Hi, I'd like you to take on a crop-spraying drone, a multicopter for contractors and smallholders who treat terraces, orchards and small plots. A tractor can't get in there, and walking with a knapsack sprayer is slow and unhealthy. One person should be able to bring it in a pickup, spray, change the battery, refill and go again. Plan for 10,000 a year. Parts and assembly should stay under about 1,800 dollars without the battery.

It carries 10 L of spray (10 kg), empties it within 7 minutes and wets a strip at least 4 m wide. One battery has to last a tankful. Use the pack we already stock: 12S lithium polymer, 44.4 V, 12 Ah, 195 x 151 x 70 mm, 4 kg. Take-off mass must stay below 25 kg, because above that our customers need a heavier licence. Ready to fly it may be 2.3 m across at most, so it can start from a farm track. For transport it has to fit in a square metre between the wheel arches, packed by one person without tools. It should hold its height over the crop by itself, also in dust and bad light, and the pilot wants to see ahead.

It will be treated badly. Pesticide mist gets everywhere and people hose the thing down in the evening. If a motor dies with the tank full, it must still come down level and under control. A full landing at 1 m/s on hard ground must not bend anything, and the tank has to hold its liquid at 3 g. A broken blade must be replaceable in the field with one hex key.

**Design reasoning**

**Losing a motor with ten litres aboard**

I budget 13.7 kg with the battery and an empty tank, so it takes off at 23.7 kg, or 232 N. The dead motor settles how many rotors I need. Four cannot lose one. Six could be 730 mm across within 2.3 m and would hover on less power. With alternating senses, though, losing one balances only if the opposite rotor stands still, and that leaves nothing to steer with.

With eight, the seven survivors can carry 41 N on the two at right angles to the gap, 41 N on its two neighbours, 34 N opposite and 17 N on the last two. That sums to 232 N and cancels roll, pitch and yaw. So I take eight rotors of 50 N each, 400 N in all, or 1.7 times the weight.

They stand on a 1,500 mm circle, 574 mm apart, with 533 mm propellers. Over the tips that is 2,033 mm.

In hover each rotor lifts 29 N. The ideal power for a 533 mm disc is about 210 W. At 45% through blade, motor and controller it becomes 470 W, so eight draw about 85 A. I buy the stator and magnets of a 6010 outrunner of 130 rpm/V and make its base, bell and shaft. It gives 0.0735 N m per ampere: 0.8 N m at 11 A in hover and 1.3 N m at 18 A for full thrust. It drives the propeller directly. At 5,000 rpm it stays below the 5,770 rpm that 44.4 V allows unloaded. The 5.9 V to spare must still be checked against winding resistance and pack sag.

Big slow rotors yaw lazily, so each shaft leans 3° toward its twin on the same arm. In hover the lean adds 29 N x sin 3° x 0.71 m = 1.1 N m to the 0.8 N m of motor reaction, in the same sense.

**Two metres of rotors between the wheel arches**

Eight straight arms hinged at the body would each be about 610 mm long. They are too long to hang beside a machine whose arms stand 490 mm high, and laid sideways they make a pack of more than 1 m. Instead, four fixed arms end in forks 360 mm out, and each fork carries two branches that swing in. The first branch of each side folds 101.5° until its pod rests on the next arm. The second folds 87° into a sprung hook on the first. The outermost rotor centre then lies 353 mm from the middle. Blade and lean add about 45 mm, so the pack is about 800 mm square.

Each hinge carries 50 N x 0.39 m = 19.5 N m in flight. A lever latch would be quicker, but any wear becomes play at the rotor. I use a hand-turned union nut of five turns, which pulls the two faces together. Over some 30 mm the moment becomes 650 N in its lower side. On a quarter of the Tr 34 x 3 thread that is about 4 MPa of shear, against some 50 MPa for glass-filled nylon; creep is to be tested. An O-ring gives it drag.

The tubes are where the price decides. Carbon would save about a third of a kilogram on arms and branches. By estimate the mass limit doesn't need it, so they are 6061 aluminium, sawn and drilled. The 34.9 x 1 mm arm sees 100 N x 0.57 m = 57 N m at the frame clamp, or 65 MPa on 879 mm³. The 25.4 x 0.8 mm branch sees 18 N m where it leaves the hinge, or 49 MPa. Yield is 276 MPa; fatigue at the arm's peg holes has yet to be worked out. Two blanked aluminium plates squeeze the arms between die-cast half clamps.

At 10,000 machines there are 80,000 of many pieces, so moulds and dies pay. Pods, fork halves, sleeves and blades are injection-moulded nylon with 30% glass. One fork half serves above and below. The hinge ends are forged, because a thin tongue beside a hollow body suits a forging; bore and fits are machined afterwards.

**Liquid outside, clean air inside**

The speed controllers need cooling, but not pesticide. A fan ring on each motor bell draws air through foam filters in the nose, along the hollow arms and through the pods. Harnesses share that path; hoses run outside. A controller in each pod also keeps the three phase leads short.

Four flat-fan nozzles of 0.45 L/min hang under the side rotors, whose branches point almost straight sideways, so their fans spread across the track. Two diaphragm pumps of 1 L/min feed two nozzles each. The tank empties in 10 / 1.8 = 5.6 minutes. As it lightens, the current averages about 60 A, so spraying takes some 5.6 Ah of the 12.

The tank is blow-moulded HDPE with a 2 mm wall; rotational moulding is slow for this volume. It hangs between the legs and carries the battery on its deck, under the body. After one strap and one plug the pack lifts over a low lip and slides out forward. Peak current is 8 x 18 = 144 A by torque, but about 190 A at hover's 45%. Unless measurement rules that out, the 150 A connector and the board's 175 A terminals must give way to stronger ones. Each rotor has its own 25 A fuse.

For height I buy a rotating 24 GHz radar, since dust and dusk blind optical sensors. A camera sits in the nose.

**Landing full**

A 1 m/s touchdown brings 12 J. If four legs take it all in bending over 425 mm, each sees √(6 x 166 N m² x 3 J / 0.425 m), about 84 N m. On a 19 x 1 mm tube that is some 345 MPa at the socket, and about 360 MPa at the screw hole just inside it. 6061 yields at 276 MPa, so the legs are the only tubes in 7075, at about 500 MPa. If one skid takes it all, the hole sees some 510 MPa. A die-cast bracket leads the moment into the bolts of the arm clamps.

**Assembly and repair**

Motors and pods are built first, then forks and branches on the bench. Boards and leg brackets go on the lower plate, the arms into their clamps, and the upper plate closes them. Mask, cover and belly tray follow, then the left legs, the tank with its pumps, the right legs and the hoses, and last the propellers and the battery. Two M3 screws release a propeller's clamp and both blades. A bent branch is exchanged with its pod, because those joints are bonded.

**Check against the brief**

- 10 L: I estimate 10.2 L below the filler's bend; to be measured.
- Empty within 7 minutes: met, 5.6 at the rated flow.
- 4 m strip: to be tested, since downwash decides it.
- One battery per tank: met on paper, to be flown.
- Below 25 kg: 23.7 kg by budget, 24.1 kg by a piece-by-piece estimate. So thin a margin isn't shown until weighed; carbon tubes are the reserve.
- 2.3 m open: met, 2.03 m. One metre packed, by hand: met, about 0.8 m.
- Stocked pack: fits its tray with 0.5 mm each side; real packs are to be measured.
- Holding height and seeing ahead: equipment fitted, to be tested.
- Motor failure: the thrust suffices; motor heat at 41 N and control to be tested.
- 1 m/s landing: level, the legs hold by calculation; one skid alone would need thicker ones. On truly hard ground they pass on about 15 g for a moment, or 2,100 N of liquid and battery, so tank mounts and bracket need a calculation and a drop test.
- Tank at 3 g: 300 N of liquid and 120 N of battery on four mounts; the welded bosses are to be tested.
- Mist and hosing: to be tested. Varnish, outflowing air and the overlapping bell are the motor's only seals, and the air stops when the rotors do. Foam won't stop a jet, so the nose slots need a wash cover, which the model lacks.
- Blade with one hex key: met.
- 10,000 a year: the processes suit it.
- Price: not costed; to be worked out against the 1,800 dollars before release. Aluminium tubes, shared fork halves and moulded pieces serve it.

A safe stop is missed: pulling the battery plug is the only way to isolate the machine, and whoever does it reaches in under propellers that may be turning or may start. Before release the pilot's remote control needs a guarded motor stop that works even when the flight controller hangs and keeps the motors off until the pilot releases it, and that no single fault can trip in the air. The radio reaches the speed controllers only through the flight controller. I still have to work out a second path past it to all eight, where the stop latches, and how a lost link, a broken wire or a failed part is kept from tripping it in flight. The model still lacks this stop.

design.py (build123d, millimetres) builds the pieces and their assembly, and ends with product, the parts list, where each made piece names the folder of its shop programs. Its other words: bodies: what moves as one, the first standing still; joins: how the copies of a body hold; joints: a tree, each at 0 in the pose drawn; stops: copies that meet at the end of a range; followers: pushed along until they touch; cables: drawn only; order: each copy with the way it comes from, and how far; show: about six seconds of the product at work; limbs: a latch, tab or flap that bends as part of its piece; carries: the load of its use; yearly: how many are made in a year; spec: the ratings, loads, sizes and flows of such a product; drives: what moves each axis; tools: tool points with their payload; balances: it walks, flies, swims or balances; tolerances: datums, sizes and fits that matter, by piece. Part 1 of 4:

FILE: design.py
"""Eight-rotor crop-spraying drone, 10 L. The nose points to +x, the filler to -y, the radar to +y."""

from functools import cache
from math import atan2, cos, degrees, hypot, radians, sin, tan

from build123d import *


# Layout
WHEELBASE = 1500
ARM_Z = 490
ARM_ANGLES = (-45, 45, 135, 225)
MOTOR_ANGLE = 22.5  # to each side of an arm
FORK_R = 360
MOTOR_X = WHEELBASE / 2 * cos(radians(MOTOR_ANGLE)) - FORK_R
MOTOR_Y = WHEELBASE / 2 * sin(radians(MOTOR_ANGLE))
SPLAY = degrees(atan2(MOTOR_Y, MOTOR_X))
BRANCH_L = hypot(MOTOR_X, MOTOR_Y)
MOTOR_TILT = 3
BRANCHES = [(arm, hand) for arm in ARM_ANGLES for hand in (-1, 1)]  # hand 1 turns anticlockwise
PROP_ANGLES = (7, 82, -32, 116, 131, 90, 85, 154)
BLADE_LAGS = (-10, -8, 9, 0, 0, 0, 0, 0)  # of each second blade on its pivot
DRAFT = 1
BORE_DRAFT = 0.6
SHUT_OFF = 3  # lean of the edges along which a mould's halves shut on each other
WALL_BLEND, RIB_BLEND, JOINT_BLEND = 1.2, 1, 2  # inside corners of mouldings: between walls, at ribs, and where limbs meet
GLUE, SLIP, STRETCH = 0.1, 0.3, 0.975

ARM_D, BRANCH_D, ROD_D, LEG_D, SKID_D = 34.925, 25.4, 20.637, 19.05, 20.637
ARM_WALL, TUBE_WALL = 1.0, 0.8
ARM_START = 70
PILOT_D, ROLLED_PILOT_D = 2.3, 2.5  # for 2.9 tapping screws and for M3 thread-rolling screws
BLUNT_L = 8  # of thread-rolling screws in a harness's tube: only their flat-ended forming taper passes the wall
CLEAR_3, CLEAR_4 = 3.4, 4.5

# Centre frame, from the plane of the arms
PLATE_T = 1.9
FRAME_H = 20
PLATE_Z = FRAME_H + PLATE_T
CLAMP_X, CLAMP_W = (72, 124), 55
CLAMP_GAP = 0.25
CLAMP_BOLTS = [(x, y) for x in (79, 117) for y in (-22.5, 22.5)]
CLAMP_PEG_X, CLAMP_PEG_D = 98, 5
BRACKET_SCREWS = [(-26, 106), (26, 106), (0, 90)]
WELLS = [(x, y) for x in (-102, 102) for y in (-51, 51)]
WELL_TOP, WELL_SEAT, WELL_FLOOR = 10, -44.5, 2.5
BOARD_HOLES = [(x, y) for x in (-25, 25) for y in (-25, 25)]
POWER_SCREWS = [(x, y) for x in (-40, 40) for y in (-40, 40)]
STANDOFFS, BOARD_TURN = BOARD_HOLES + POWER_SCREWS, 45
POWER_SIZE, POWER_T, POWER_CORNER = 104, 2.0, 14
CONTROL_SIZE, CONTROL_CORNER, BOARD_T = 62, 3, 1.6
STANDOFF_H, DAMPER_H = 8, 16
POWER_Z = STANDOFF_H - PLATE_Z
CONTROL_Z = POWER_Z + POWER_T + DAMPER_H
POWER_INLETS, POWER_EYELET_D, POWER_OUTLET = [(-7, -7), (7, 7)], 6, (41, 14)
TERMINAL_L, LUG_T, LUG_L = 12, 1.5, 24
TAIL_OUTLETS, POWER_LINK, CONTROL_SOCKET = [(-44, 28), (-28, 44)], (-33.5, 0), 26
RADIO_X, RADIO_SCREWS = -104, (-20, 20)
LOWER_OUTLINE = [(126.5, 63), (74, 115), (-74, 115), (-122, 67)]
LOWER_WINDOWS = [(84, 0, 34, 56), (-74, 0, 22, 46), (0, 0, 44, 44)]
UPPER_ARM, UPPER_WAIST = (125, 28.5), 95
UPPER_WINDOW_D, UPPER_HATCH_D, RECEIVER_Y = 22, 90, 66
RIM_SEAL_T, RIM_SEAL_LAP, RIM_SEAL_SQUEEZE = 3, 3.6, 0.9

# Cover and belly, from the plane of the arms
SHELL_WALL = 2
COVER_PLAN = [(132, 66), (78, 120), (-78, 120), (-127, 71)]
COVER_DRAFT = 2
ROOF_WIDTHS = (44, 68, 135)
COVER_ROOF = [(-140, 18, 29, 23), (5, 33, 36, 27), (150, 19, 30, 23)]  # station; heights of middle panel, shoulder and rim
CREASE_Z, CREASE_LEAN = 0, 9
COVER_FOOT, COVER_WING, COVER_CORNER, COVER_SIDE = -56, -39, -32, -21
TAIL_X, TAIL_W, TAIL_LEAN = -131, 102, 5.5
SKIRT_SCREW_X = 127
BELLY_PLAN = [(116, 66), (101, 81), (70, 81), (52, 63), (-52, 63), (-70, 81), (-101, 81), (-116, 66)]
BELLY_Z = -54
DRAIN_D, BELLY_DRAINS = 2, [(108, -20), (-108, 0)]
TAIL_HOLES, TAIL_HOLE_D = [(32, -45), (37, -45)], 1.6
MASK_X, MASK_W, MASK_H = (116, 134), 112, 28
MASK_Z = MASK_H / 2 - FRAME_H
MASK_SCREWS = [(121, -47), (121, 47)]
FILTER, FILTER_Y = (34, 22, 5), 33
CAMERA_SCREWS = (-11, 11)
COLLAR_X, COLLAR_D = 139.5, 40
TAIL_SOCKETS = [(-101, -21), (-101, 21), (-88, -40), (-88, 40)]  # two pumps; sensor block; radar and compass
INLET_AT, INLET_SCREWS = (98, 20), (-17, 17)

# Fork, from the point where the branches' axes meet
FORK_H, FORK_BACK = 20, -34
FORK_OUTLINE = [(29, 7), (19, 13), (21, 31), (11, 40), (FORK_BACK, 17)]
FORK_PLAN, FORK_WEB = [(2.4, 18), (0, 19.5), (0, 35.5), (FORK_BACK + 5, 19.5), (FORK_BACK, 19.5)], 1.5  # the barrel and its two webs
FORK_RIBS = [(-31.5, 18), (-23, 36), (-14, 36), (-5, 36)]  # the long ones end at the webs' edge
FORK_BOLTS = [(-18.5, -11), (-18.5, 11)]
CAP_SCREWS = (-28, -10, 5)
FORK_NOSE = 20
CAP_T, CAP_RECESS, FORK_PLATE_T = 2, 1, 4.76
FORK_NECK = (38, 9)
HINGE_PIN = (29, 17)  # along and across the branch
FOLD, OUTER_FOLD = 101.5, 87  # the first pod of a side rests on the next arm, the second in the first branch's hook
STOW_SWING = 6  # of the folded blades, away from the neighbour's
SHOULDER, JOINT = 35, 50
MOUTH = SHOULDER + 2  # leaves the sleeve its take-up
CABLE_WAY_D, STUB_BORE, NOTCH_WALL = 22.4, 24, 1.3
FORGE_DRAFT, FORGE_STOCK = 3, 1
TONGUE_H, TONGUE_T, EYE_R = 7, (9, 13.4), 5
EYE_D, PIN_HOLE_D = 4.03, 4.2
HINGE_D, HINGE_BORE, HINGE_END = 29.8, 16, 79
TUBE_START = JOINT + 2.5
DOWEL, DOWEL_AT = (3, 6), TUBE_START + 6
SEAL_AT, SEAL_CORD, SEAL_GROOVE = 64, 1.5, (28, 2)
SLEEVE_THREAD, SLEEVE_PITCH, SLEEVE_TURNS = 34, 3, 5  # Tr 34 x 3
THREAD_DEPTH, THREAD_ANGLE, CREST_PLAY, FLANK_PLAY = 1.5, 30, 0.25, 0.2
NUT_L, NUT_RELIEF = JOINT - MOUTH, 4.5
SLEEVE_BORE, SLEEVE_FLANGE = 30.1, 4
SLEEVE_L = HINGE_END + SLEEVE_FLANGE - MOUTH

# Stow hook, from the branch's axis
CLIP_W, CLIP_SCREW_Z, CLIP_LUGS, CLIP_SLIT = 10, -19, (-9.5, 1), -6
CLIP_AT = MOUTH + SLEEVE_L + SLEEVE_TURNS * SLEEVE_PITCH + CLIP_W / 2  # stops the unscrewed sleeve
HOOK_ROLL = 6  # to suit the lean of the pod that it meets
HOOK_FACE, HOOK_WEB = 20.4, -17
HOOK_SEAT, HOOK_T, HOOK_TIP, HOOK_LEAD_IN = -22.1, 1.9, 35, 1.5
HOOK_BARB, BARB_H, BARB_ANGLE, HOOK_BEND = 24.6, 2.5, 42, 7
LIP_X, LIP_Y, LIP_Z = (-14, 0), (-34.6, -32.6), -21  # the lip under a pod that the barb catches

# Pod and motor, from the branch's axis
POD_R, POD_TOP, POD_BOTTOM, POD_WALL = 39, 15, -9, 2.4
POD_NECK, POD_SOCKET, SOCKET_R = 45, 80, 14.9
TUBE_END = POD_NECK + 1
POD_SCREW_X, POD_SCREW_Z, POD_INLET_D = -58, 17.5, 18
PORT_R, PORT = 14.5, (15, 5.4)  # four air ports under the motor
LEADS, LEAD_D = (-3.5, 0, 3.5), 2.4
LIMITER_D, LIMITER_FLANGE = 4.5, (8, 0.6)
LID_DRAINS = [(9, -32), (9, 32)]  # one lies low on either hand
LID_Z, LID_WALL, ROD_FLOOR = -15, 1.8, 4
LID_SCREWS = [(30 * cos(radians(a)), 30 * sin(radians(a))) for a in (0, 120, 240)]
ESC_D, ESC_Z = 70, -6.5
ESC_INLET, ESC_OUTLET = (-29, -4), (4, -11.5)  # mouths of its two lying connectors
LENS = (40, 11)
LENS_Z, LENS_R, LENS_GAP = 1.5, POD_R + 0.3, 0.07
LENS_GATE, LENS_GATE_D = (30.4, 17, LENS_Z), 2.8  # a stud inside takes the gate, clear of the bonded edge
MOTOR_SCREWS = [(16 * cos(radians(a)), 16 * sin(radians(a))) for a in (45, 135, 225, 315)]
SHAFT_D, BEARING_D, BEARING_W = 6, 15, 5  # bearing 696
BEARING_SEAT = BEARING_D - 0.012  # N7
TOWER = (13, 39)
TOWER_D, TOWER_BORE = 20, 13
FLANGE_D, FLANGE_T, CHIMNEY_R = 40, 5.7, (18.1, 19.6)
STATOR_D, STATOR_Z, STATOR_H = 60, 27, 10
SLOTS, POLES = 24, 28
YOKE_D, YOKE_Z = 67, (26, 38)
BELL_R, BELL_Z, BELL_PAD = 35, (21, 47), 41.5
SHAFT_HEAD, SHAFT_END = (9, 2), 10.5
CLIP_GROOVE = (5, 0.75)  # DIN 6799
SHIM_T = 0.3  # picked on assembly to set the end play
GROOVE_Z = TOWER[0] - SHIM_T - CLIP_GROOVE[1]
FAN_Z, FAN_BAND, FAN_VANES = (15.6, 25.5), 21.8, 24

# Propeller
PROP_D, PIVOT_X = 533, 24
PIVOT_D, PIVOT_L, PIVOT_SEAT = 5, 16, 4.5  # the pin bears in reamed seats of hub and clamp, 500 N at each end, and ends 0.6 short of the clamp's floor
SEAT_DRILL_D, HUB_SEAT_D, CLAMP_SEAT_D = PIVOT_D - 0.2, PIVOT_D - 0.02, PIVOT_D + 0.03
SEAT_LEAD_IN, REAMER_STOP, SEAT_POSITION = 0.3, 0.5, 0.02
HUB_T, HUB_W, HUB_SCREW_X = 4.5, 20, 10.5
ROOT_R, ROOT_T, WASHER_T, WAVE_GAP = 9.5, 6, 0.5, 0.6
WASHER_BORE, WASHER_D = 5.3, 16  # of the thrust washers and of the wave washer on them
BLADE_Z = BELL_Z[1] + HUB_T + WASHER_T + ROOT_T / 2
PROP_CLAMP_Z, PROP_CLAMP_T = BLADE_Z + ROOT_T / 2 + WASHER_T + WAVE_GAP, 5.8
BLADE_SWING, BLADE_CONING = (-106, 117), 1.2
# From the pivot: station, leading edge, chord, pitch angle, camber in per cent, thickness, land of the edges. A rotor lifts 50 N at 5000 rpm.
BLADE = [(3, 8.3, 16.6, 0, 0, 5.4, 4.6), (13, 9, 19, 1, 0, 5.6, 3.8), (25, 11, 26, 10, 2, 5.4, 1.9), (39, 14, 40, 17, 5, 4.6, 1), (55, 17, 51, 18, 5.5, 4.1, 0.9),
         (80, 17, 47, 15, 5.5, 3.9, 0.9), (115, 16, 40, 11.5, 5, 3.5, 0.9), (155, 14, 33, 9, 5, 3.0, 0.9), (195, 11, 26, 7, 5, 2.4, 0.9),
         (228, 8, 19, 6, 4.5, 2.0, 0.9), (PROP_D / 2 - PIVOT_X, 5, 14, 6, 4, 1.6, 0.9)]

# Spray rods
ROD_X, ROD_L, ROD_SOCKET, NOZZLE_SCREW_Z = -24, 183, 21, 9
HOSE_D, HOSE_HOLE_D, HOSE_HOLE_AT = 8, 14, 62
BARB_L, NOZZLE_SPIGOT = 12, 18

# Landing gear; heights run along the leg from the skid's axis
SKID_Y, SKID_Z, SKID_L = 225, 13, 456
LEG_X, LEG_LEAN = 52, 13
LEG_TOP = (ARM_Z - PLATE_Z - SKID_Z) / cos(radians(LEG_LEAN))
LEG_ENDS = (13, LEG_TOP - 7)
LEG_SCREW = LEG_TOP - 35
RING_R, LEG_SOCKET_R = 12.2, 11.96
BRACE_AT, BRACE_H = (58, 238), 22
MOUNT_AT, MOUNT_R, MOUNT_BORE = 288, 11.5, 6.2
MOUNT_EYE = 14.5  # the tank's bolt passes beside the leg, which stays whole where it bends most
BRACKET_T, BRACKET_BOSS, LEG_SEAT_D, LEG_SOCKET = 4, 7, 19.1, -42
BRACKET_PLAN = [(47, -53), (64, -35.5), (74, -35.5), (74, 14.5)]  # it reaches four bolts of the arm clamps
HEEL_D, HEEL_R, HEEL_Z = 22, 14.5, -29  # the socket's wall is thicker where the ribs meet it
GUSSET_T, GUSSET_ROOT, SPUR_ANGLE = 5.4, 14, 46
WEB_T, WEB_L, WEB_DRAFT = 6.6, 112, 2.5  # the web that joins the gussets' toes
GUSSET, SPUR = (41, -14, -27.5), (27, -3, -20)  # reach from the socket's axis, heights of toe and heel
COMPASS, COMPASS_X = (17.6, 8.6, 16), -30  # in a cell of the left lower brace, far from the battery's current
FOOT_L = 44
RADAR_Y, RADAR_Z, RADAR_D, RADAR_L = 222, 165, 106, 124
RADAR_SCREWS = [(16 * cos(radians(a)), 16 * sin(radians(a))) for a in (0, 120, 240)]
SPIDER_T, SPIDER_PAD = 3, 5.5

# Tank
TANK_WALL, TANK_ROUND, TANK_BLEND = 2, 20, 8
TANK_X = (-136, 136)  # 10.2 L stand below the crown of the filler's elbow
TANK_DECK, DECK_X, DECK_FALL = 341, 45, 3
TANK_BELT, TANK_CHIN, TANK_SUMP = 244, 222, 162
HUMP_X, HUMP_Z = -42, 420
NECK_AT, NECK_LEAN, NECK_D = (0, -198, 381), 22, 70
OUTLET_X, OUTLET_BORE = -66, 22
FILLER_THREAD, FILLER_PITCH, FILLER_DEPTH, FILLER_TURNS = 74, 6, 1.7, 2
FILLER_START, FILLER_SKIRT, FILLER_RELIEF, FILLER_PLAY = -15.5, 16.5, 6, 0.6
FILLER_CHAMFER = 1.5  # at both ends of the cap's thread, which so runs out blunt
FILLER_ROOF, FILLER_TRAVEL, VENT_D = 2.4, 15, 5
OUTLET_THREAD, OUTLET_PITCH, OUTLET_H, OUTLET_SKIRT = 30, 2, 20, 12
OUTLET_FLANGE, OUTLET_LIP, OUTLET_DOME, OUTLET_NIPPLES = 2.5, 3, (21, 8), (-5.3, 5.3)
SEAL_T, SQUEEZE, BEAD_H = 2, 0.3, 0.6
FILLER_LIFT, FILLER_LEDGE = SEAL_T - SQUEEZE + BEAD_H, BEAD_H + 0.1
BOSS_H, INSERT_L = 10, 8
SEAT_X, SEAT_H, SEAT_T = 21, 5, 3
SEAT_WALL, SEAT_LIP = 12, 8
CABLE_CLIP_Y, CABLE_CLIP_UP = 58, 35
BATTERY = (195, 151, 70)
STRAP_X, STRAP_W, STRAP_T = 28, 25, 1.2
SHELF_Z, SHELF_T = 312, 3
SHELF_BOLTS = [(-60, -13), (60, -13)]
PUMP_X, PUMP_Y, PUMP_D = -35, 41, 44
PUMP_SCREWS = [(x, y) for x in (-20, 20) for y in (-20, 20)]
MANIFOLD_SCREWS = (-14, 14)

ALONG_X, ALONG_Y = Plane.YZ, Plane.ZX
CUT = Mode.SUBTRACT
FLIP = Rot(180, 0, 0)


# Features

def slope(angle):
    return tan(radians(angle))


def facing(point, normal):
    return Plane(point, z_dir=normal)


def mirrored(points):
    """A closed outline from its half on the +y side."""
    return [*points, *((x, -y) for x, y in reversed(points))]


def outline(points, radius=0):
    with BuildSketch() as sketch:
        Polygon(*points, align=None)
        if radius:
            fillet(sketch.vertices(), radius)
    return sketch.sketch


def oblong(length, width, radius=0, x=0, y=0):
    return outline([(x + i * length / 2, y + j * width / 2) for i, j in ((1, 1), (-1, 1), (-1, -1), (1, -1))], radius)


def slot(length, width, x=0, y=0):
    with BuildSketch() as sketch:
        with Locations((x, y)):
            SlotOverall(length, width)
    return sketch.sketch


def shrunk(sketch, by):
    with BuildSketch() as smaller:
        add(sketch)
        if by:
            offset(amount=-by)
    return smaller.sketch


def pad(sketch, z0, z1, draft=0, at=Plane.XY, mode=Mode.ADD):
    """Extrudes a sketch from z0 to z1; it narrows by the draft on the way."""
    face = sketch.face()
    with BuildPart() as feature:
        extrude(face if face.normal_at().Z > 0 else -face, abs(z1 - z0), taper=draft)
        if z1 < z0:
            mirror(about=Plane.XY, mode=Mode.REPLACE)
    add(at * Pos(0, 0, z0) * feature.part, mode=mode)


def spun(profile, at=Plane.XY, mode=Mode.ADD):
    """Revolves corners (radius, height) about the z axis of a place."""
    with BuildPart() as feature:
        with BuildSketch(Plane.XZ):
            Polygon(*profile, align=None)
        revolve(axis=Axis.Z)
    add(at * feature.part, mode=mode)


def peg(d, z0, z1, draft=0, at=Plane.XY, mode=Mode.ADD):
    """A round boss of diameter d at z0; it narrows by the draft toward z1."""
    spun([(0, z0), (d / 2, z0), (d / 2 - abs(z1 - z0) * slope(draft), z1), (0, z1)], at, mode)


def bore(d, z0, z1, draft=0, at=Plane.XY):
    """A hole of diameter d at z0; it widens by the draft toward z1."""
    peg(d, z0, z1, -draft, at, CUT)


def ring(inner, outer, z0, z1, at=Plane.XY, mode=Mode.ADD):
    spun([(inner / 2, z0), (outer / 2, z0), (outer / 2, z1), (inner / 2, z1)], at, mode)


def helix_turns(r0, w0, r1, w1, pitch, start, turns, mode):
    """A right-hand ridge or groove, w0 wide at radius r0 and w1 at r1. Its middle starts on +x at the height start."""
    with BuildPart(mode=Mode.PRIVATE) as turn:
        with BuildLine():
            Helix(pitch, pitch, r0)
        with BuildSketch(Plane.XZ):
            Polygon((r0, -w0 / 2), (r1, -w1 / 2), (r1, w1 / 2), (r0, w0 / 2), align=None)
        sweep(is_frenet=True)
    for n in range(turns):
        add(Pos(0, 0, start + n * pitch) * turn.part, mode=mode)


def thread_width(r, middle, pitch):
    """The width of a trapezoidal bolt's tooth at a radius; middle is the radius where it is half the pitch."""
    return pitch / 2 + 2 * (middle - r) * slope(THREAD_ANGLE / 2)


def nut_groove(major, depth, pitch, start, turns, play):
    """The groove for a bolt's tooth that starts there. The play lies above the tooth, as the nut is drawn upward."""
    middle = (major - depth) / 2
    inner, outer = middle - depth / 2 - 0.3, major / 2 + CREST_PLAY
    helix_turns(inner, thread_width(inner, middle, pitch) + play, outer, thread_width(outer, middle, pitch) + play, pitch, start + 0.4 * play, turns, CUT)


def barb(at, start=0):
    """A nipple for hose of 8 x 6."""
    spun([(0, start - 1), (3, start - 1), (3, start + 7), (3.4, start + 7), (2.7, start + BARB_L), (0, start + BARB_L)], at)
    bore(3.8, start + BARB_L, start - 3, BORE_DRAFT, at)


# Places

BODY = Pos(0, 0, ARM_Z)
DECK = Pos(DECK_X, 0, TANK_DECK) * Rot(0, DECK_FALL, 0)
SEAT = DECK * Pos(SEAT_X, 0, 0)
NECK = Pos(*NECK_AT) * Rot(NECK_LEAN, 0, 0)
SUMP = Pos(OUTLET_X, 0, TANK_SUMP) * Rot(0, -DRAFT, 0) * FLIP
SHELF = Pos(TANK_X[0] - BOSS_H, 0, SHELF_Z)
RADAR = Pos(0, RADAR_Y, RADAR_Z) * ALONG_Y.location
INLET = BODY * Pos(*INLET_AT, BELLY_Z)
BOARDS = BODY * Rot(0, 0, BOARD_TURN)
SLEEVE = Pos(MOUTH, 0) * ALONG_X.location * Rot(0, 0, 30)


def arm_at(angle):
    return BODY * Rot(0, 0, angle)


def fork_at(angle):
    return arm_at(angle) * Pos(FORK_R, 0, 0)


def branch_at(k):
    angle, hand = BRANCHES[k]
    return fork_at(angle) * Rot(0, 0, hand * SPLAY)


def hinge_at(k):
    """The branch's place with +y on the side that it folds to."""
    return branch_at(k) * Rot(90 - 90 * BRANCHES[k][1], 0, 0)


def clip_at(k):
    """A hook's place: z along the branch toward the fork, y up, x along its foot. All feet point clockwise."""
    return branch_at(k) * Pos(CLIP_AT, 0, 0) * Rot(-BRANCHES[k][1] * HOOK_ROLL, 0, 180) * ALONG_X.location


def pod_at(k):
    return branch_at(k) * Pos(BRANCH_L, 0, 0) * Rot(BRANCHES[k][1] * MOTOR_TILT, 0, 0)


def rotor_at(k):
    angle, hand = BRANCHES[k]
    return pod_at(k) * Rot(0, 0, PROP_ANGLES[k] - angle - hand * SPLAY)


def blades_at(k):
    return [rotor_at(k) * Rot(0, 0, turn) * Pos(PIVOT_X, 0, BLADE_Z) * Rot(0, 0, lag) for turn, lag in ((0, 0), (180, BLADE_LAGS[k]))]


def nozzle_at(k):
    return pod_at(k) * Pos(ROD_X, 0, LID_Z - ROD_L)


def gear_at(side):
    """A leg frame: z up the legs, y outward. Side 0 is the left one, 180 the right."""
    return Rot(0, 0, side) * Pos(0, SKID_Y, SKID_Z) * Rot(LEG_LEAN, 0, 0)


def mount_at(side, x):
    """A tank mount on its leg, turned square to the tank's drafted side."""
    return gear_at(side) * Pos(x, 0, MOUNT_AT) * Rot(0, 0, -DRAFT * x / LEG_X)


def eye_at(side, x):
    return mount_at(side, x) * Pos(MOUNT_EYE * x / LEG_X, 0)


def outward(x):
    """Turns a leg or its tank mount toward the nearer end of the skid."""
    return Rot(0, 0, 0 if x > 0 else 180)


def turned(x, y, angle):
    return x * cos(radians(angle)) - y * sin(radians(angle)), x * sin(radians(angle)) + y * cos(radians(angle))


EIGHT = range(len(BRANCHES))
SPRAYING = (0, 3, 4, 7)
DRY = (1, 2, 5, 6)
REAR = (5, 6)
AERIAL_ARMS = (-45, 135)
SIDES = (0, 180)
LEGS = [(side, x) for side in SIDES for x in (-LEG_X, LEG_X)]
FRAME_BOLTS = [turned(x, y, angle) for angle in ARM_ANGLES for x, y in CLAMP_BOLTS]
NUTTED_BOLTS = [(x, y) for x, y in FRAME_BOLTS if abs(y) < abs(x)]
BRACKET_BOLTS = [place for place in FRAME_BOLTS if place not in NUTTED_BOLTS]
BRACKET_HOLES = [(x, y) for x, y in BRACKET_BOLTS if y > 0] + BRACKET_SCREWS
PLATE_SCREWS = [turned(x, y, side) for side in SIDES for x, y in BRACKET_SCREWS]
UNDER_PLATE = (gear_at(0) * Pos(0, 0, LEG_TOP)).inverse() * BODY * Pos(0, 0, -PLATE_Z)  # seen from a leg bracket
SPIDER = gear_at(0) * Pos(0, RING_R, 0) * ALONG_Y.location
HINGE_PINS = [turned(HINGE_PIN[0], hand * HINGE_PIN[1], hand * SPLAY) for hand in (-1, 1)]
BOSSES = [*(eye_at(*leg) * Pos(0, -MOUNT_R - BOSS_H, 0) * ALONG_Y.location for leg in LEGS),
          *(SHELF * Pos(BOSS_H, y, z) * Rot(0, -90, 0) for y, z in SHELF_BOLTS)]
HUMP_BACK = Plane((TANK_X[0] + 15, 0, 349), x_dir=(2, 0, 3), z_dir=(-3, 0, 2))
CABLE_CLIPS = [HUMP_BACK.location * Pos(CABLE_CLIP_UP, y) for y in (-CABLE_CLIP_Y, CABLE_CLIP_Y)]
PUMPS = [SHELF * Pos(PUMP_X, y, 0) for y in (-PUMP_Y, PUMP_Y)]
MANIFOLD = SHELF * Pos(PUMP_X, 0, 0)


# Body

def cover_wall(inset):
    pad(shrunk(outline(mirrored(COVER_PLAN), 16), inset), COVER_FOOT, 45, COVER_DRAFT)


@cache
def cover_skin(inset):
    """The cover as a solid: an octagon under an arched roof whose shoulders rise at the corners, and the tail panel between two seams."""
    side = COVER_PLAN[1][1] - (CREASE_Z - COVER_FOOT) * slope(COVER_DRAFT) - inset
    with BuildPart() as skin:
        cover_wall(inset)
        for x, middle, shoulder, rim in COVER_ROOF:
            half = [(y, z - inset) for y, z in zip(ROOF_WIDTHS, (middle, shoulder, rim))]
            crown = [*((-y, z) for y, z in reversed(half)), *half]
            with BuildSketch(ALONG_X.offset(x)):
                with BuildLine():
                    Spline(*crown, tangents=[(1, fall) for fall in (0.2, 0, 0, 0, 0, -0.2)])
                    Polyline(crown[-1], (ROOF_WIDTHS[2], 2 * COVER_FOOT), (-ROOF_WIDTHS[2], 2 * COVER_FOOT), crown[0])
                make_face()
        loft(mode=Mode.INTERSECT)
        walls = [f for f in skin.faces() if abs(f.normal_at().Z) < 0.1]
        fillet([e for f in walls for e in f.edges() if e.bounding_box().min.Z > 0], 8 - inset)
        for way in (-1, 1):
            crease = facing((0, way * side, CREASE_Z), (0, way, slope(CREASE_LEAN)))
            split(bisect_by=crease, keep=Keep.BOTTOM)
            if inset:
                fillet(skin.faces().filter_by(crease)[0].edges(), WALL_BLEND)
        with BuildPart() as tail:
            pad(shrunk(oblong(60, TAIL_W, 0, TAIL_X), inset), COVER_FOOT, 9, COVER_DRAFT)
            split(bisect_by=facing((TAIL_X + inset, 0, COVER_FOOT), (-1, 0, slope(TAIL_LEAN))), keep=Keep.BOTTOM)
            if inset:
                fillet(tail.edges().group_by(Axis.X)[1], WALL_BLEND)
        if not inset:
            with Locations(Pos(COVER_PLAN[-1][0] + 0.3, 0, COVER_FOOT) * Rot(0, COVER_DRAFT - BORE_DRAFT, 0)), GridLocations(0, TAIL_W + 3, 1, 2):
                pad(oblong(10, 3.4, 0, -3.6), 95, 5, BORE_DRAFT, mode=CUT)
    return skin.part


def under_skirt(mode):
    """What lies below the cover's stepped lower edge."""
    edge = [(-150, COVER_WING), (-124, COVER_WING), (-115, COVER_CORNER), (-81, COVER_CORNER), (-74.5, COVER_SIDE)]
    pad(outline([*edge, *((-x, z) for x, z in reversed(edge)), (150, COVER_FOOT - 5), (-150, COVER_FOOT - 5)]), -150, 150, at=Plane.XZ, mode=mode)


def arm_notch(angle, inset=0, mode=Mode.ADD):
    with BuildSketch(mode=Mode.PRIVATE) as notch:
        Circle(COLLAR_D / 2 - inset)
        x, y = turned(COLLAR_D / 2 - inset, 0, 5)
        Polygon((x, y), (-x, y), (-x - 50 * slope(5), y - 50), (x + 50 * slope(5), y - 50), align=None)
    pad(notch.sketch, COLLAR_X - 12, COLLAR_X + 12, at=Rot(0, 0, angle) * ALONG_X.location, mode=mode)


@cache
def cover_openings():
    """What is open in the cover's skirt: the lower edge, four arm notches and the nose window."""
    with BuildPart() as openings:
        under_skirt(Mode.ADD)
        pad(oblong(40, TAIL_W + 6, 0, TAIL_X - 10), COVER_WING + 1, COVER_FOOT - 6, 6, mode=CUT)
        for angle in ARM_ANGLES:
            arm_notch(angle)
        pad(oblong(30, MASK_W + 5.5, 0, MASK_X[1]), COVER_WING, MASK_H - FRAME_H + 0.3, SHUT_OFF)
    return openings.part


@cache
def cover_room():
    """The room under the cover, less the bosses of its M3 inserts and the pegs that stand on the upper plate"""
    with BuildPart() as room:
        add(cover_skin(SHELL_WALL))
        with Locations(*WELLS):
            bore(7.6, WELL_TOP, 45, BORE_DRAFT)
            peg(4.07, WELL_TOP - 1, WELL_TOP + 15, BORE_DRAFT)
        with PolarLocations(66, 4, 45):
            bore(3, PLATE_Z, 45, DRAFT)
    return room.part


def make_cover():
    with BuildPart() as cover:
        add(cover_skin(0))
        add(cover_room(), mode=CUT)
        add(cover_openings(), mode=CUT)
        for y, z in TAIL_HOLES:
            bore(TAIL_HOLE_D, TAIL_X, TAIL_X + 5, at=Pos(0, y, z) * ALONG_X.location)
    return cover.part


def set_in(half, by):
    """An octagon's half outline, moved inward."""
    along = by * slope(22.5)
    return [(x - u, y - v) for (x, y), (u, v) in zip(half, ((by, along), (along, by), (-along, by), (-by, along)))]


def rim_seal_outline():
    """From one side of the nose mask round the cover's wall to the other, and back along the lower plate's rim."""
    height = RIM_SEAL_T / 2 - FRAME_H - COVER_FOOT
    inset = SHELL_WALL - RIM_SEAL_SQUEEZE + height * slope(COVER_DRAFT)
    outer, inner = set_in(COVER_PLAN, inset), set_in(LOWER_OUTLINE, RIM_SEAL_LAP)
    tail_x, tail_y = TAIL_X + SHELL_WALL - RIM_SEAL_SQUEEZE + height * slope(TAIL_LEAN), TAIL_W / 2 - inset
    half = [*((x, y, 5) for x, y in reversed(inner)), (inner[0][0], MASK_W / 2, 0), (outer[0][0], MASK_W / 2, 0), *((x, y, 16 - inset) for x, y in outer),
            (outer[-1][0], tail_y, 0), (tail_x, tail_y - 1, 0)]
    return [*half, *((x, -y, r) for x, y, r in reversed(half))]


def make_rim_seal():
    """Closed-cell foam on the lower plate's rim presses against the cover, so that air enters through the filters"""
    corners = rim_seal_outline()
    with BuildPart() as seal:
        with BuildSketch() as plan:
            Polygon(*(corner[:2] for corner in corners), align=None)
            for x, y, radius in corners:
                if radius:
                    fillet(plan.vertices().sort_by_distance((x, y, 0))[0], radius)
        extrude(amount=RIM_SEAL_T)
    return seal.part


def make_corner_skirt():
    """Closes the cover's notch under an arm, and is screwed to the lower plate. z runs along the arm."""
    face, top, r = COLLAR_X - 0.5, -9, COLLAR_D / 2
    with BuildPart() as skirt:
        pad(outline([(way * (r - 0.2 - z * slope(5)), z) for way, z in ((1, top), (-1, top), (-1, COVER_CORNER), (1, COVER_CORNER))]), face, face - SHELL_WALL)
        bore(COLLAR_D, face - SHELL_WALL, face)
        pad(oblong(12, 3, 0, 0, -PLATE_Z - 1.5), face - SHELL_WALL, SKIRT_SCREW_X - 4, BORE_DRAFT)
        bore(CLEAR_3, -PLATE_Z, COVER_CORNER, at=Pos(0, 0, SKIRT_SCREW_X) * ALONG_Y.location)
    return skirt.part


def make_belly():
    plan = outline(mirrored(BELLY_PLAN), 10)
    floor = BELLY_Z + SHELL_WALL
    with BuildPart() as belly:
        pad(plan, -PLATE_Z, BELLY_Z, COVER_DRAFT)
        fillet(belly.edges().group_by(Axis.Z)[0], 3.5)
        with BuildPart(mode=CUT) as room:
            pad(shrunk(plan, SHELL_WALL), -PLATE_Z, floor, COVER_DRAFT)
            fillet(room.edges().group_by(Axis.Z)[0], 1.5)
        with Locations(*WELLS):
            peg(9, WELL_TOP, floor, -BORE_DRAFT)
            bore(5, WELL_SEAT + WELL_FLOOR, WELL_TOP, BORE_DRAFT)
            bore(6.2, WELL_SEAT, BELLY_Z, BORE_DRAFT)
            bore(CLEAR_3, BELLY_Z, WELL_TOP)
        with Locations(*TAIL_SOCKETS):
            bore(12.3, BELLY_Z, floor)
        with Locations(*BELLY_DRAINS):
            bore(DRAIN_D, BELLY_Z, floor)
        with Locations(INLET_AT):
            bore(22, BELLY_Z, floor)
            with Locations(*((0, y) for y in INLET_SCREWS)):
                bore(CLEAR_3, BELLY_Z, floor)
    return belly.part


def make_nose_mask():
    """z points forward; the slots let the cooling air in."""
    depth = MASK_X[1] - MASK_X[0]
    with BuildPart() as mask:
        pad(oblong(MASK_W, MASK_H, 5), 0, depth, BORE_DRAFT)
        fillet(mask.edges().group_by(Axis.Z)[-1], 2)
        pad(oblong(MASK_W - 2 * SHELL_WALL, MASK_H - SHELL_WALL - 3.5, 3, 0, 0.75), 0, depth - SHELL_WALL, BORE_DRAFT, mode=CUT)
        peg(17, depth, depth + 2.5, 10)
        bore(12.4, depth + 2.5, depth - SHELL_WALL, DRAFT)
        with Locations(*((x, 0) for x in CAMERA_SCREWS)):
            bore(2.3, depth - SHELL_WALL, depth)
        with GridLocations(2 * FILTER_Y, 6, 2, 3):
            pad(slot(28, 3.5), depth - SHELL_WALL, depth, mode=CUT)
        for x, y in MASK_SCREWS:
            bore(CLEAR_3, -MASK_H / 2, -5, at=Pos(y, 0, x - MASK_X[0]) * ALONG_Y.location)
    return mask.part


def make_air_filter():
    with BuildPart() as foam:
        pad(oblong(*FILTER[:2], 3), 0, FILTER[2])
    return foam.part


LOWER_HOLES = [*((x, y, CLEAR_4) for x, y in FRAME_BOLTS + PLATE_SCREWS), *((x, y, 12) for x, y in WELLS),
               *((*turned(x, y, BOARD_TURN), 4.2) for x, y in STANDOFFS),
               *((x, y, CLEAR_3) for x, y in MASK_SCREWS), *((RADIO_X, y, CLEAR_3) for y in RADIO_SCREWS),
               *((*turned(SKIRT_SCREW_X, 0, angle), PILOT_D) for angle in ARM_ANGLES)]
UPPER_OUTLINE = [turned(x, y, angle) for angle in ARM_ANGLES for x, y in ((UPPER_ARM[0], -UPPER_ARM[1]), UPPER_ARM, (UPPER_WAIST, UPPER_ARM[1]), (UPPER_ARM[1], UPPER_WAIST))]
UPPER_HOLES = [*((x, y, CLEAR_4) for x, y in FRAME_BOLTS),
               *((*turned(CLAMP_PEG_X, 0, angle), UPPER_WINDOW_D) for angle in ARM_ANGLES), (0, 0, UPPER_HATCH_D)]  # the hatch bares the boards' sockets
PLATE_CORNER = 5


def frame_plate(corners, holes, windows=()):
    with BuildPart() as plate:
        with BuildSketch():
            add(outline(corners, PLATE_CORNER))
            for x, y, d in holes:
                with Locations((x, y)):
                    Circle(d / 2, mode=CUT)
            for x, y, length, width in windows:
                add(oblong(length, width, PLATE_CORNER, x, y), mode=CUT)
        extrude(amount=PLATE_T)
    return plate.part


def make_lower_plate():
    return frame_plate(mirrored(LOWER_OUTLINE), LOWER_HOLES, LOWER_WINDOWS)


def make_upper_plate():
    return frame_plate(UPPER_OUTLINE, UPPER_HOLES)


def make_arm_clamp():
    """Half a socket; two squeeze a tube between the frame's plates, and their pegs key it"""
    with BuildPart() as clamp:
        peg(2 * FRAME_H - 1, CLAMP_X[0] - 1, CLAMP_X[1] + 1, at=ALONG_X)
        pad(oblong(CLAMP_X[1] - CLAMP_X[0], 60, 0, sum(CLAMP_X) / 2), CLAMP_GAP, FRAME_H, DRAFT, mode=Mode.INTERSECT)
        for x, y in CLAMP_BOLTS[1::2]:
            pad(oblong(3.4, 2 * y, 0, x), CLAMP_GAP, FRAME_H, 1.5)
        pad(oblong(30, CLAMP_W, 2, CLAMP_PEG_X), CLAMP_GAP, 2, DRAFT)
        with Locations(*CLAMP_BOLTS):
            peg(9, CLAMP_GAP, FRAME_H, DRAFT)
            bore(4.3, FRAME_H, CLAMP_GAP, DRAFT)
        bore(ARM_D, CLAMP_X[0] - 1, CLAMP_X[1] + 1, at=ALONG_X)
        peg(CLAMP_PEG_D - 0.1, ARM_D / 2 + 0.5, ARM_D / 2 - 2.5, 3, Pos(CLAMP_PEG_X, 0))
    return clamp.part


def make_arm_collar():
    inner = STRETCH * ARM_D / 2
    with BuildPart() as collar:
        spun([(inner, -1.8), (COLLAR_D / 2 - 0.05, -1.8), (COLLAR_D / 2, 0), (23, 0), (22.95, 2.2), (20, 4), (inner, 4)])
    return collar.part


def square_board(size, corner, thickness, holes, eyelets=()):
    with BuildPart() as board:
        with BuildSketch() as sketch:
            Rectangle(size, size)
            chamfer(sketch.vertices(), corner)
            with Locations(*holes):
                Circle(1.6, mode=CUT)
            for at in eyelets:
                with Locations(at):
                    Circle(POWER_EYELET_D / 2, mode=CUT)
        extrude(amount=thickness)
    return board.part


def make_power_board():
    return square_board(POWER_SIZE, POWER_CORNER, POWER_T, STANDOFFS, POWER_INLETS)


def make_flight_controller():
    return square_board(CONTROL_SIZE, CONTROL_CORNER, BOARD_T, BOARD_HOLES)


def make_damper():
    with BuildPart() as damper:
        spun([(0, 0), (3.5, 0), (3.5, 3), (2.8, 6), (2.8, 9), (3.5, DAMPER_H - 4), (3.5, DAMPER_H), (0, DAMPER_H)])
        peg(3, 0, -7)
        bore(3, DAMPER_H, DAMPER_H - 6)
    return damper.part


def make_radio():
    with BuildPart() as radio:
        pad(oblong(28, 60, 3), 0, 11)
        with GridLocations(5, 0, 5, 1):
            pad(oblong(1.5, 52), 11, 15)
        with Locations(*((0, y) for y in RADIO_SCREWS)):
            bore(3, 0, 7)
            peg(5, 13, 19, at=Pos(0, 0, 6) * ALONG_X.location)
    return radio.part


def make_satellite_receiver():
    with BuildPart() as receiver:
        pad(oblong(40, 40, 4), 0, 3)
        pad(oblong(25, 25, 2), 3, 7)
    return receiver.part


def make_compass():
    with BuildPart() as compass:
        pad(oblong(*COMPASS[:2], 1.5), -COMPASS[2] / 2, COMPASS[2] / 2)
    return compass.part


def make_power_terminal():
    """Soldered into an eyelet of the power board; it hangs through the lower plate's window"""
    with BuildPart() as terminal:
        peg(10, 0, -TERMINAL_L)
        peg(POWER_EYELET_D - 0.2, 0, POWER_T)
        bore(5, -TERMINAL_L, -3)
    return terminal.part


def make_cable_lug():
    with BuildPart() as lug:
        pad(slot(20, 10, -5), 0, -LUG_T)
        peg(8, -10, -LUG_L, at=Pos(0, 0, -3.8) * ALONG_X.location)
        bore(5.3, 0, -LUG_T)
    return lug.part


def make_camera():
    with BuildPart() as camera:
        pad(oblong(28, 19, 2), 0, -18)
        spun([(0, 0), (6, 0), (6, 5), (4.5, 5), (4, 4), (0, 4.6)])
        with Locations(*((x, 0) for x in CAMERA_SCREWS)):
            bore(2, 0, -6)
    return camera.part


def make_tail_connector():
    """An M12 x 1 panel socket with its angled plug."""
    with BuildPart() as connector:
        spun([(0, 10), (6, 10), (6, 0), (9, 0), (9, -3), (7.5, -3), (7.5, -10), (0, -10)])
        pad(oblong(14, 20, 3, 0, 2), -10, -22)
        peg(9, 11, 22, 6, Pos(0, 0, -16) * ALONG_Y.location)
    return connector.part


def make_power_socket():
    with BuildPart() as socket:
        pad(oblong(34, 24, 2, 5), 0, -12)
        pad(slot(44, 10), 0, -6, at=Rot(0, 0, 90))
        with Locations(*((0, y) for y in INLET_SCREWS)):
            bore(3, 0, -6)
        pad(outline([(10, -2), (-8, -2), (-10, -4), (-10, -10), (10, -10)]), 10, 22, at=ALONG_X, mode=CUT)
    return socket.part


def make_power_plug():
    with BuildPart() as plug:
        pad(outline([(10, -2), (-8, -2), (-10, -4), (-10, -10), (10, -10)]), 10, 22, at=ALONG_X)
        pad(oblong(26, 15, 4, 0, -6), 22, 46, 2, ALONG_X)
    return plug.part


# Arms and forks

def tube(d, wall, length):
    ring(d - 2 * wall, d, 0, length, ALONG_X)


def make_arm_tube():
    length = FORK_R - ARM_START
    with BuildPart() as arm:
        tube(ARM_D, ARM_WALL, length)
        bore(CLAMP_PEG_D, -ARM_D, ARM_D, at=Pos(CLAMP_PEG_X - ARM_START, 0))
        with Locations(*((length + x, y) for x, y in FORK_BOLTS)):
            bore(CLEAR_3, -ARM_D, ARM_D)
        with Locations(*((length + x, 0) for x in CAP_SCREWS[:2])):
            bore(ROLLED_PILOT_D, 0, ARM_D)
    return arm.part


def make_tube_bush():
    """Guards the harnesses from the inner arm's edge"""
    r = ARM_D / 2 - ARM_WALL
    with BuildPart() as bush:
        spun([(r - 1, 5), (r - 1, -0.4), (r, -1.2), (ARM_D / 2, -1.2), (ARM_D / 2, 0), (r, 0), (r, 5)], ALONG_X)
    return bush.part


def both_branches(left):
    splayed = Rot(0, 0, SPLAY) * left
    return [splayed, splayed.mirror(Plane.XZ)]


def fork_room():
    """The tube's seat, two cable ways, and the notches of the tongues. Outside the sleeve a wall keeps each notch out of the air duct."""
    back, inner = HINGE_PIN[0] - EYE_R - 1, TONGUE_T[0] - 0.4
    notch = outline([(back, inner), (JOINT + 2, inner), (JOINT + 2, 40), (back, 40)])
    with BuildPart() as side:
        peg(CABLE_WAY_D, -8, JOINT, at=ALONG_X)
        pad(shrunk(notch, -NOTCH_WALL), FORK_H, -FORK_H, 0.5, mode=CUT)
        peg(STUB_BORE, MOUTH, JOINT + 2, at=ALONG_X)
        with BuildPart():
            pad(notch, 0, TONGUE_H + 0.15, BORE_DRAFT)
            pad(outline(mirrored([(2 * JOINT, 30), (back, 30)])), 0, FORK_H, SHUT_OFF, mode=Mode.INTERSECT)
        split(bisect_by=facing((JOINT + 1.5, 0, 0), (1, 0, slope(SHUT_OFF))), keep=Keep.BOTTOM)
    with BuildPart() as room:
        peg(ARM_D + GLUE, 2 * FORK_BACK, 0, at=ALONG_X)
        split(bisect_by=facing((FORK_BACK - FORK_NECK[1] - 2, 0, 0), (-1, 0, slope(SHUT_OFF))), keep=Keep.BOTTOM)
        add(both_branches(side.part))
    return room.part


def fork_stub():
    """z runs along the branch from the sleeve's mouth."""
    r, middle = SLEEVE_THREAD / 2, (SLEEVE_THREAD - THREAD_DEPTH) / 2
    root, clear = r - THREAD_DEPTH - CREST_PLAY, r + 0.3
    with BuildPart() as stub:
        peg(2 * r, -3 * SLEEVE_PITCH, NUT_L + 3 * SLEEVE_PITCH, at=Rot(0, 0, 10))
        helix_turns(root, SLEEVE_PITCH - thread_width(root, middle, SLEEVE_PITCH), clear, SLEEVE_PITCH - thread_width(clear, middle, SLEEVE_PITCH),
                    SLEEVE_PITCH, -1.5 * SLEEVE_PITCH, SLEEVE_TURNS + 2, CUT)
        spun([(0, SHOULDER - MOUTH - 1), (r + 1, SHOULDER - MOUTH - 1), (r + 1, NUT_L - 3), (r - 2, NUT_L), (0, NUT_L)], mode=Mode.INTERSECT)
    return stub.part


def make_fork_half():
    """Upper and lower half are the same piece, so the second stub's thread starts half a turn on."""
    (s, t), (neck_d, neck_l) = HINGE_PIN, FORK_NECK
    stub = fork_stub()
    with BuildPart() as side:
        spun([(0, 0), (14.8, 0), (14.8, SHOULDER - 3.4), (17.2, SHOULDER - 1.2), (17.2, SHOULDER - 0.3), (0, SHOULDER - 0.3)], ALONG_X)
        pad(oblong(2 * JOINT, 60), 0, FORK_H, mode=Mode.INTERSECT)
        pad(oblong(2.6, 28, 0, SHOULDER - 1.3, 5), 0, FORK_H, BORE_DRAFT)
        peg(11, 0, FORK_H, BORE_DRAFT, Pos(s, t))
    with BuildPart() as branches:
        add(both_branches(side.part))
        fillet(branches.edges().filter_by(GeomType.ELLIPSE).filter_by_position(Axis.Y, -0.1, 0.1).sort_by(Axis.X)[-1], JOINT_BLEND)
    with BuildPart() as half:
        peg(2 * FORK_H - 0.6, FORK_BACK - 1, 4, at=ALONG_X)
        pad(oblong(5 - FORK_BACK, 90, 0, (3 + FORK_BACK) / 2), -FORK_H, FORK_WEB)
        fillet(half.edges(Select.NEW).filter_by(Axis.X), WALL_BLEND)
        for x, y in FORK_RIBS:
            pad(oblong(2.4, 2 * y, 0, x), 0, FORK_H + 2 * RIB_BLEND, BORE_DRAFT)
            fillet(half.edges(Select.NEW), RIB_BLEND)
        pad(outline(mirrored(FORK_PLAN)), 0, FORK_H, BORE_DRAFT, mode=Mode.INTERSECT)
        with BuildPart():
            peg(neck_d, FORK_BACK - 2 * neck_l, 0, at=ALONG_X)
            pad(oblong(2 * neck_l, 60, 0, FORK_BACK), 0, FORK_H, BORE_DRAFT, mode=Mode.INTERSECT)
        add(branches.part)
        with Locations(*FORK_BOLTS, *((x, 0) for x in CAP_SCREWS)):
            peg(7.4, 5, FORK_H, BORE_DRAFT)
        peg(8.4, 5, FORK_H, BORE_DRAFT, Pos(CAP_SCREWS[2], 0))
        for hand in (-1, 1):
            add((Rot(0, 0, hand * SPLAY) * Rot(90 - 90 * hand, 0, 0) * SLEEVE * stub).split(Plane.XY))
        add(fork_room(), mode=CUT)
        with Locations(*FORK_BOLTS):
            bore(CLEAR_3, FORK_H, 0, BORE_DRAFT)
        with Locations(*HINGE_PINS):
            bore(PIN_HOLE_D, FORK_H, 0, BORE_DRAFT)
        for x, d in zip(CAP_SCREWS, (CLEAR_3, CLEAR_3, PILOT_D)):
            bore(d, FORK_H, 0, at=Pos(x, 0))
        bore(6, FORK_H - 1, FORK_H, at=Pos(CAP_SCREWS[2], 0))
    return half.part


def make_fork_cap():
    plan = outline(mirrored(FORK_OUTLINE), 4)
    with BuildPart() as cap:
        pad(plan, 0, CAP_T + 0.8)
        pad(shrunk(plan, 1.4), CAP_T, CAP_T + 0.8, mode=CUT)
        peg(14, CAP_T, CAP_T + 1.5, 20, Pos(FORK_NOSE, 0))
        for hand in (-1, 1):
            pad(slot(22, 2), CAP_T, CAP_T + 1, at=Pos(0, hand * 18) * Rot(0, 0, hand * 28))
        with Locations(*FORK_BOLTS, *((x, 0) for x in CAP_SCREWS)):
            bore(CLEAR_3, 0, CAP_T)
        with Locations(*HINGE_PINS):
            bore(PIN_HOLE_D, 0, CAP_T)
            bore(8, CAP_T - CAP_RECESS, CAP_T)
    return cap.part


FORK_TAPS = [*((x, y, 3) for x, y in FORK_BOLTS), *((x, y, 4) for x, y in HINGE_PINS), (FORK_NOSE, 0, 5), (CAP_SCREWS[1], 0, 3)]
COAX_HOLE = (CAP_SCREWS[2], 0, 4)


def make_fork_plate():
    with BuildPart() as plate:
        pad(outline(mirrored(FORK_OUTLINE), 4), 0, FORK_PLATE_T)
        for x, y, d in (*FORK_TAPS, COAX_HOLE):
            bore(d, 0, FORK_PLATE_T, at=Pos(x, y))
    return plate.part


TURNED_FROM = JOINT + 4


def hinge_forging():
    """A round body, and a tongue with its eye."""
    s, t = HINGE_PIN
    r, inner = HINGE_D / 2, TONGUE_T[0] - FORGE_STOCK
    lean = 20 * slope(FORGE_DRAFT)
    back, front = JOINT - 0.5 - lean, HINGE_END + 0.5 + lean
    with BuildSketch() as plan:
        add(outline([(JOINT, inner), (JOINT, TONGUE_T[1]), (s + 6, TONGUE_T[1]), (s + 3, t + 1), (s - 3, t - 3), (s + 5, inner)]))
        with Locations(HINGE_PIN):
            Circle(EYE_R)
    with BuildPart() as forging:
        spun([(0, back - 1), (r - 0.1, back - 1), (r - 0.1, TURNED_FROM + 0.5), (r + FORGE_STOCK, TURNED_FROM + 2.5), (r + FORGE_STOCK, front + 1), (0, front + 1)], ALONG_X)
        pad(outline([(back, 0), (back + lean, 20), (front - lean, 20), (front, 0), (front - lean, -20), (back + lean, -20)]), -20, 20, at=Plane.XZ, mode=Mode.INTERSECT)
        for way in (-1, 1):
            pad(plan.sketch, 0, way * (TONGUE_H + FORGE_STOCK), FORGE_DRAFT)
    return forging.part

def make_hinge_end():
    """The branch is bonded into it; a dowel sets the motor's lean and secures the bond"""
    outer, inner, (groove_d, groove_w) = HINGE_D / 2, (BRANCH_D + GLUE) / 2, SEAL_GROOVE
    with BuildPart() as end:
        add(hinge_forging())
        spun([(0, JOINT - 3), (HINGE_BORE / 2, JOINT - 3), (HINGE_BORE / 2, TUBE_START), (inner, TUBE_START), (inner, HINGE_END - 0.3), (inner + 0.3, HINGE_END),
              (outer - 0.3, HINGE_END), (outer, HINGE_END - 0.3), (outer, TURNED_FROM), (20, TURNED_FROM), (20, HINGE_END + 5), (0, HINGE_END + 5)], ALONG_X, CUT)
        ring(groove_d, 2 * HINGE_D, SEAL_AT - groove_w / 2, SEAL_AT + groove_w / 2, ALONG_X, CUT)
        pad(outline(mirrored([(TONGUE_T[0], TONGUE_H), (30, TONGUE_H), (30, 20), (-20, 20)])), 0, JOINT, at=ALONG_X, mode=CUT)
        bore(EYE_D, -TONGUE_H, TONGUE_H, at=Pos(*HINGE_PIN))
        bore(DOWEL[0] - 0.02, 0, HINGE_D, at=Pos(DOWEL_AT, 0) * ALONG_Y.location)
    return end.part


@cache
def make_grommet(hole, cable, grip):
    r, lip = hole / 2, 0.9
    with BuildPart() as grommet:
        spun([(cable / 2, -lip), (r + lip, -lip), (r + lip, 0), (r, 0), (r, grip), (r + lip, grip), (r + lip, grip + lip), (cable / 2, grip + lip)])
    return grommet.part


def make_hinge_seal():
    """Its drag keeps the sleeve from working loose"""
    with BuildPart() as seal:
        Torus((SEAL_GROOVE[0] + SEAL_CORD) / 2, SEAL_CORD / 2)
    return seal.part


def make_lock_sleeve():
    """A union nut: it screws onto the fork's stub, and its flange draws the hinge end's butt face against the stub's.
    The 20 N m of full thrust pull 650 N through its lower side."""
    core, root = SLEEVE_THREAD / 2 - THREAD_DEPTH, SLEEVE_THREAD / 2 + CREST_PLAY + 0.05
    flange, hole, relief = SLEEVE_L - SLEEVE_FLANGE, BRANCH_D / 2 + SLIP, NUT_L + NUT_RELIEF
    with BuildPart() as sleeve:
        spun([(0, 0), (19.7, 0), (19.2, 31), (18.4, 31.6), (18.3, 35), (17.9, 35.3), (17.5, SLEEVE_L - 2), (16.2, SLEEVE_L), (0, SLEEVE_L)])
        with BuildPart():
            with PolarLocations(19, 6, 30):
                pad(oblong(6, 9), 0, 27, 2)
            spun([(0, 0), (20.8, 0), (20.4, 25), (18.6, 27), (0, 27)], mode=Mode.INTERSECT)
        spun([(0, 0), (root, 0), (core, 1.5), (core, NUT_L - 1.5), (root, NUT_L), (root, relief), (core + 0.3, relief), (SLEEVE_BORE / 2 + 0.26, relief + 1),
              (SLEEVE_BORE / 2, flange), (hole, flange), (hole - 0.05, SLEEVE_L), (0, SLEEVE_L)], Rot(0, 0, 10), CUT)
        nut_groove(SLEEVE_THREAD, THREAD_DEPTH, SLEEVE_PITCH, -SLEEVE_PITCH, SLEEVE_TURNS + 1, FLANK_PLAY)
    return sleeve.part


DOWEL_HOLES = [Pos(DOWEL_AT - TUBE_START, 0) * Rot(-hand * (90 + MOTOR_TILT), 0, 0) for hand in (-1, 1)]  # one for each hand


def make_branch_tube():
    with BuildPart() as branch:
        tube(BRANCH_D, TUBE_WALL, BRANCH_L - TUBE_START - TUBE_END)
        bore(ROLLED_PILOT_D, 0, BRANCH_D, at=Pos(BRANCH_L - TUBE_START + POD_SCREW_X, 0))
        for at in DOWEL_HOLES:
            bore(DOWEL[0], 0, BRANCH_D, at=at)
    return branch.part


def both_ways(sketch, height, mode=Mode.ADD):
    """Extrudes to both sides of the parting plane, with draft."""
    for way in (-1, 1):
        pad(sketch, 0, way * height / 2, DRAFT, mode=mode)


def make_stow_hook():
    """A slit ring that a screw draws shut on a branch. The folded neighbour's pod stops on its face,
    and the barb of its springy foot catches the lip under that pod; about 20 N pulls it free."""
    r, half, under = BRANCH_D / 2 + 2.2, CLIP_W / 2, HOOK_SEAT - HOOK_T
    crest, tip = HOOK_BARB + BARB_H / slope(BARB_ANGLE), under - HOOK_LEAD_IN
    with BuildPart() as hook:
        spun([(0, -half), (r - 0.1, -half), (r, 0), (r - 0.1, half), (0, half)])
        both_ways(outline([(CLIP_LUGS[0], -9), (CLIP_LUGS[0], under), (crest, under), (HOOK_TIP, tip), (HOOK_TIP, tip + 1), (crest + 0.6, HOOK_SEAT + BARB_H),
                           (crest, HOOK_SEAT + BARB_H), (HOOK_BARB, HOOK_SEAT), (CLIP_LUGS[1], HOOK_SEAT), (CLIP_LUGS[1], -9)], 0.4), CLIP_W - 0.4)
        both_ways(outline([(11, 7), (HOOK_FACE, 0), (HOOK_FACE, HOOK_WEB), (HOOK_FACE - 2.4, HOOK_WEB), (HOOK_FACE - 2.4, -1.2), (11, 4)]), CLIP_W - 0.4)
        both_ways(outline([(12, 4.5), (HOOK_FACE - 1, -1), (HOOK_FACE - 1, HOOK_WEB + 0.3), (0, HOOK_WEB + 0.3), (0, 0)]), 3)
        spun([(0, -half), (BRANCH_D / 2 + 0.06, -half), (BRANCH_D / 2, 0), (BRANCH_D / 2 + 0.06, half), (0, half)], mode=CUT)
        pad(outline([(0.7, 0), (0.8, 6), (-0.8, 6), (-0.7, 0), (-0.8, -6), (0.8, -6)]), 5, 30, at=Pos(CLIP_SLIT, 0) * Plane.XZ.location, mode=CUT)
        screw = Pos(0, CLIP_SCREW_Z) * ALONG_X.location
        bore(CLEAR_3, CLIP_LUGS[0] - 1, CLIP_SLIT, at=screw)
        bore(PILOT_D, CLIP_SLIT, CLIP_LUGS[1] + 1, at=screw)
    return hook.part


def make_antenna():
    with BuildPart() as antenna:
        spun([(0, 5), (2.5, 5), (2.5, 0), (6, 0), (6, -10), (5, -12), (4.6, -92), (3, -95), (0, -95)])
    return antenna.part


def make_hose_clip():
    with BuildPart() as clip:
        pad(oblong(9, 16, 2, 0, 3.5), 0, -1.5)
        ring(HOSE_D + 0.6, HOSE_D + 3.2, -4, 4, Pos(0, 10, -5.8) * ALONG_X.location)
        bore(CLEAR_3, 0, -1.5)
    return clip.part


# Pods, motors and propellers

@cache
def pod_plan(inset=0):
    """A circle drawn out toward the branch."""
    x, y = turned(POD_R, 0, 128)
    with BuildSketch() as plan:
        with BuildLine():
            ThreePointArc((x, -y), (POD_R, 0), (x, y))
            neck = y - (POD_NECK + x) * slope(38)
            Polyline((x, y), (-POD_NECK, neck), (-POD_NECK, -neck), (x, -y))
        make_face()
        fillet(plan.vertices().group_by(Axis.X)[0], 7)
    return shrunk(plan.sketch, inset)


def lens_plug(grow, mode):
    pad(slot(LENS[0] + 2 * grow, LENS[1] + 2 * grow, 0, LENS_Z), POD_R + 3, POD_R - 10, DRAFT, ALONG_X, mode)


def air_ports(z0, z1, grow=0):
    with PolarLocations(PORT_R, 4):
        pad(slot(PORT[0] + grow, PORT[1] + grow), z0, z1, 1.5, Rot(0, 0, 90), CUT)


def make_pod():
    """Its deck is open only under the motor's base."""
    deck = POD_TOP - POD_WALL
    with BuildPart() as pod:
        pad(pod_plan(), 0, 4, DRAFT)
        pad(pod_plan(0.4), 4, POD_TOP, DRAFT)
        fillet(pod.edges().group_by(Axis.Z)[-1], 1)
        pad(pod_plan(), 0, POD_BOTTOM, DRAFT)
        with BuildPart():
            peg(2 * SOCKET_R, 4 - POD_NECK, -POD_SOCKET, at=ALONG_X)
            with Locations((-62, 0)), GridLocations(5.5, 0, 5, 1):
                pad(oblong(2.2, 15), -10, -SOCKET_R - 4.5, 2)
            pad(oblong(21, 11, 2, POD_SCREW_X + 4), 8, POD_SCREW_Z, 3)
            pad(oblong(2 * POD_NECK + 0.5, 60), POD_BOTTOM - 8, POD_BOTTOM, DRAFT, mode=CUT)
        with BuildPart(mode=CUT) as room:
            pad(pod_plan(POD_WALL), POD_BOTTOM, deck, DRAFT)
            fillet(room.edges().group_by(Axis.Z)[-1], WALL_BLEND)
        lens_plug(LENS_GAP, CUT)
        with Locations(*LID_SCREWS):
            peg(6, ESC_Z + BOARD_T, deck + 0.5, -BORE_DRAFT)
            fillet(pod.edges(Select.NEW), RIB_BLEND)
            peg(PILOT_D + 0.1, ESC_Z + BOARD_T, deck - 1, BORE_DRAFT, mode=CUT)
        with PolarLocations(29, 4, 45):
            pad(oblong(16, 1.8), deck + 0.5, deck - 4, DRAFT)
        fillet(pod.edges(Select.NEW), RIB_BLEND)
        bore(TOWER_D + 0.1, deck, POD_TOP)
        with Locations(*MOTOR_SCREWS):
            bore(LIMITER_D, deck, POD_TOP)
        air_ports(deck, POD_TOP, 0.4)
        bore(BRANCH_D + GLUE / 2, -TUBE_END, -POD_SOCKET, BORE_DRAFT, ALONG_X)
        bore(POD_INLET_D, 6 - POD_NECK, -TUBE_END, DRAFT, Pos(0, 0, 1) * ALONG_X.location)
        bore(CLEAR_3, 10, POD_SCREW_Z, at=Pos(POD_SCREW_X, 0))
    return pod.part


def make_status_lens():
    with BuildPart() as lens:
        ring(2 * LENS_R - 5.6, 2 * LENS_R, -10, 10, Rot(0, 0, 180))
        lens_plug(0, Mode.INTERSECT)
        peg(LENS_GATE_D, 0, 3, -2 * DRAFT, Pos(*LENS_GATE) * ALONG_X.location)
    return lens.part
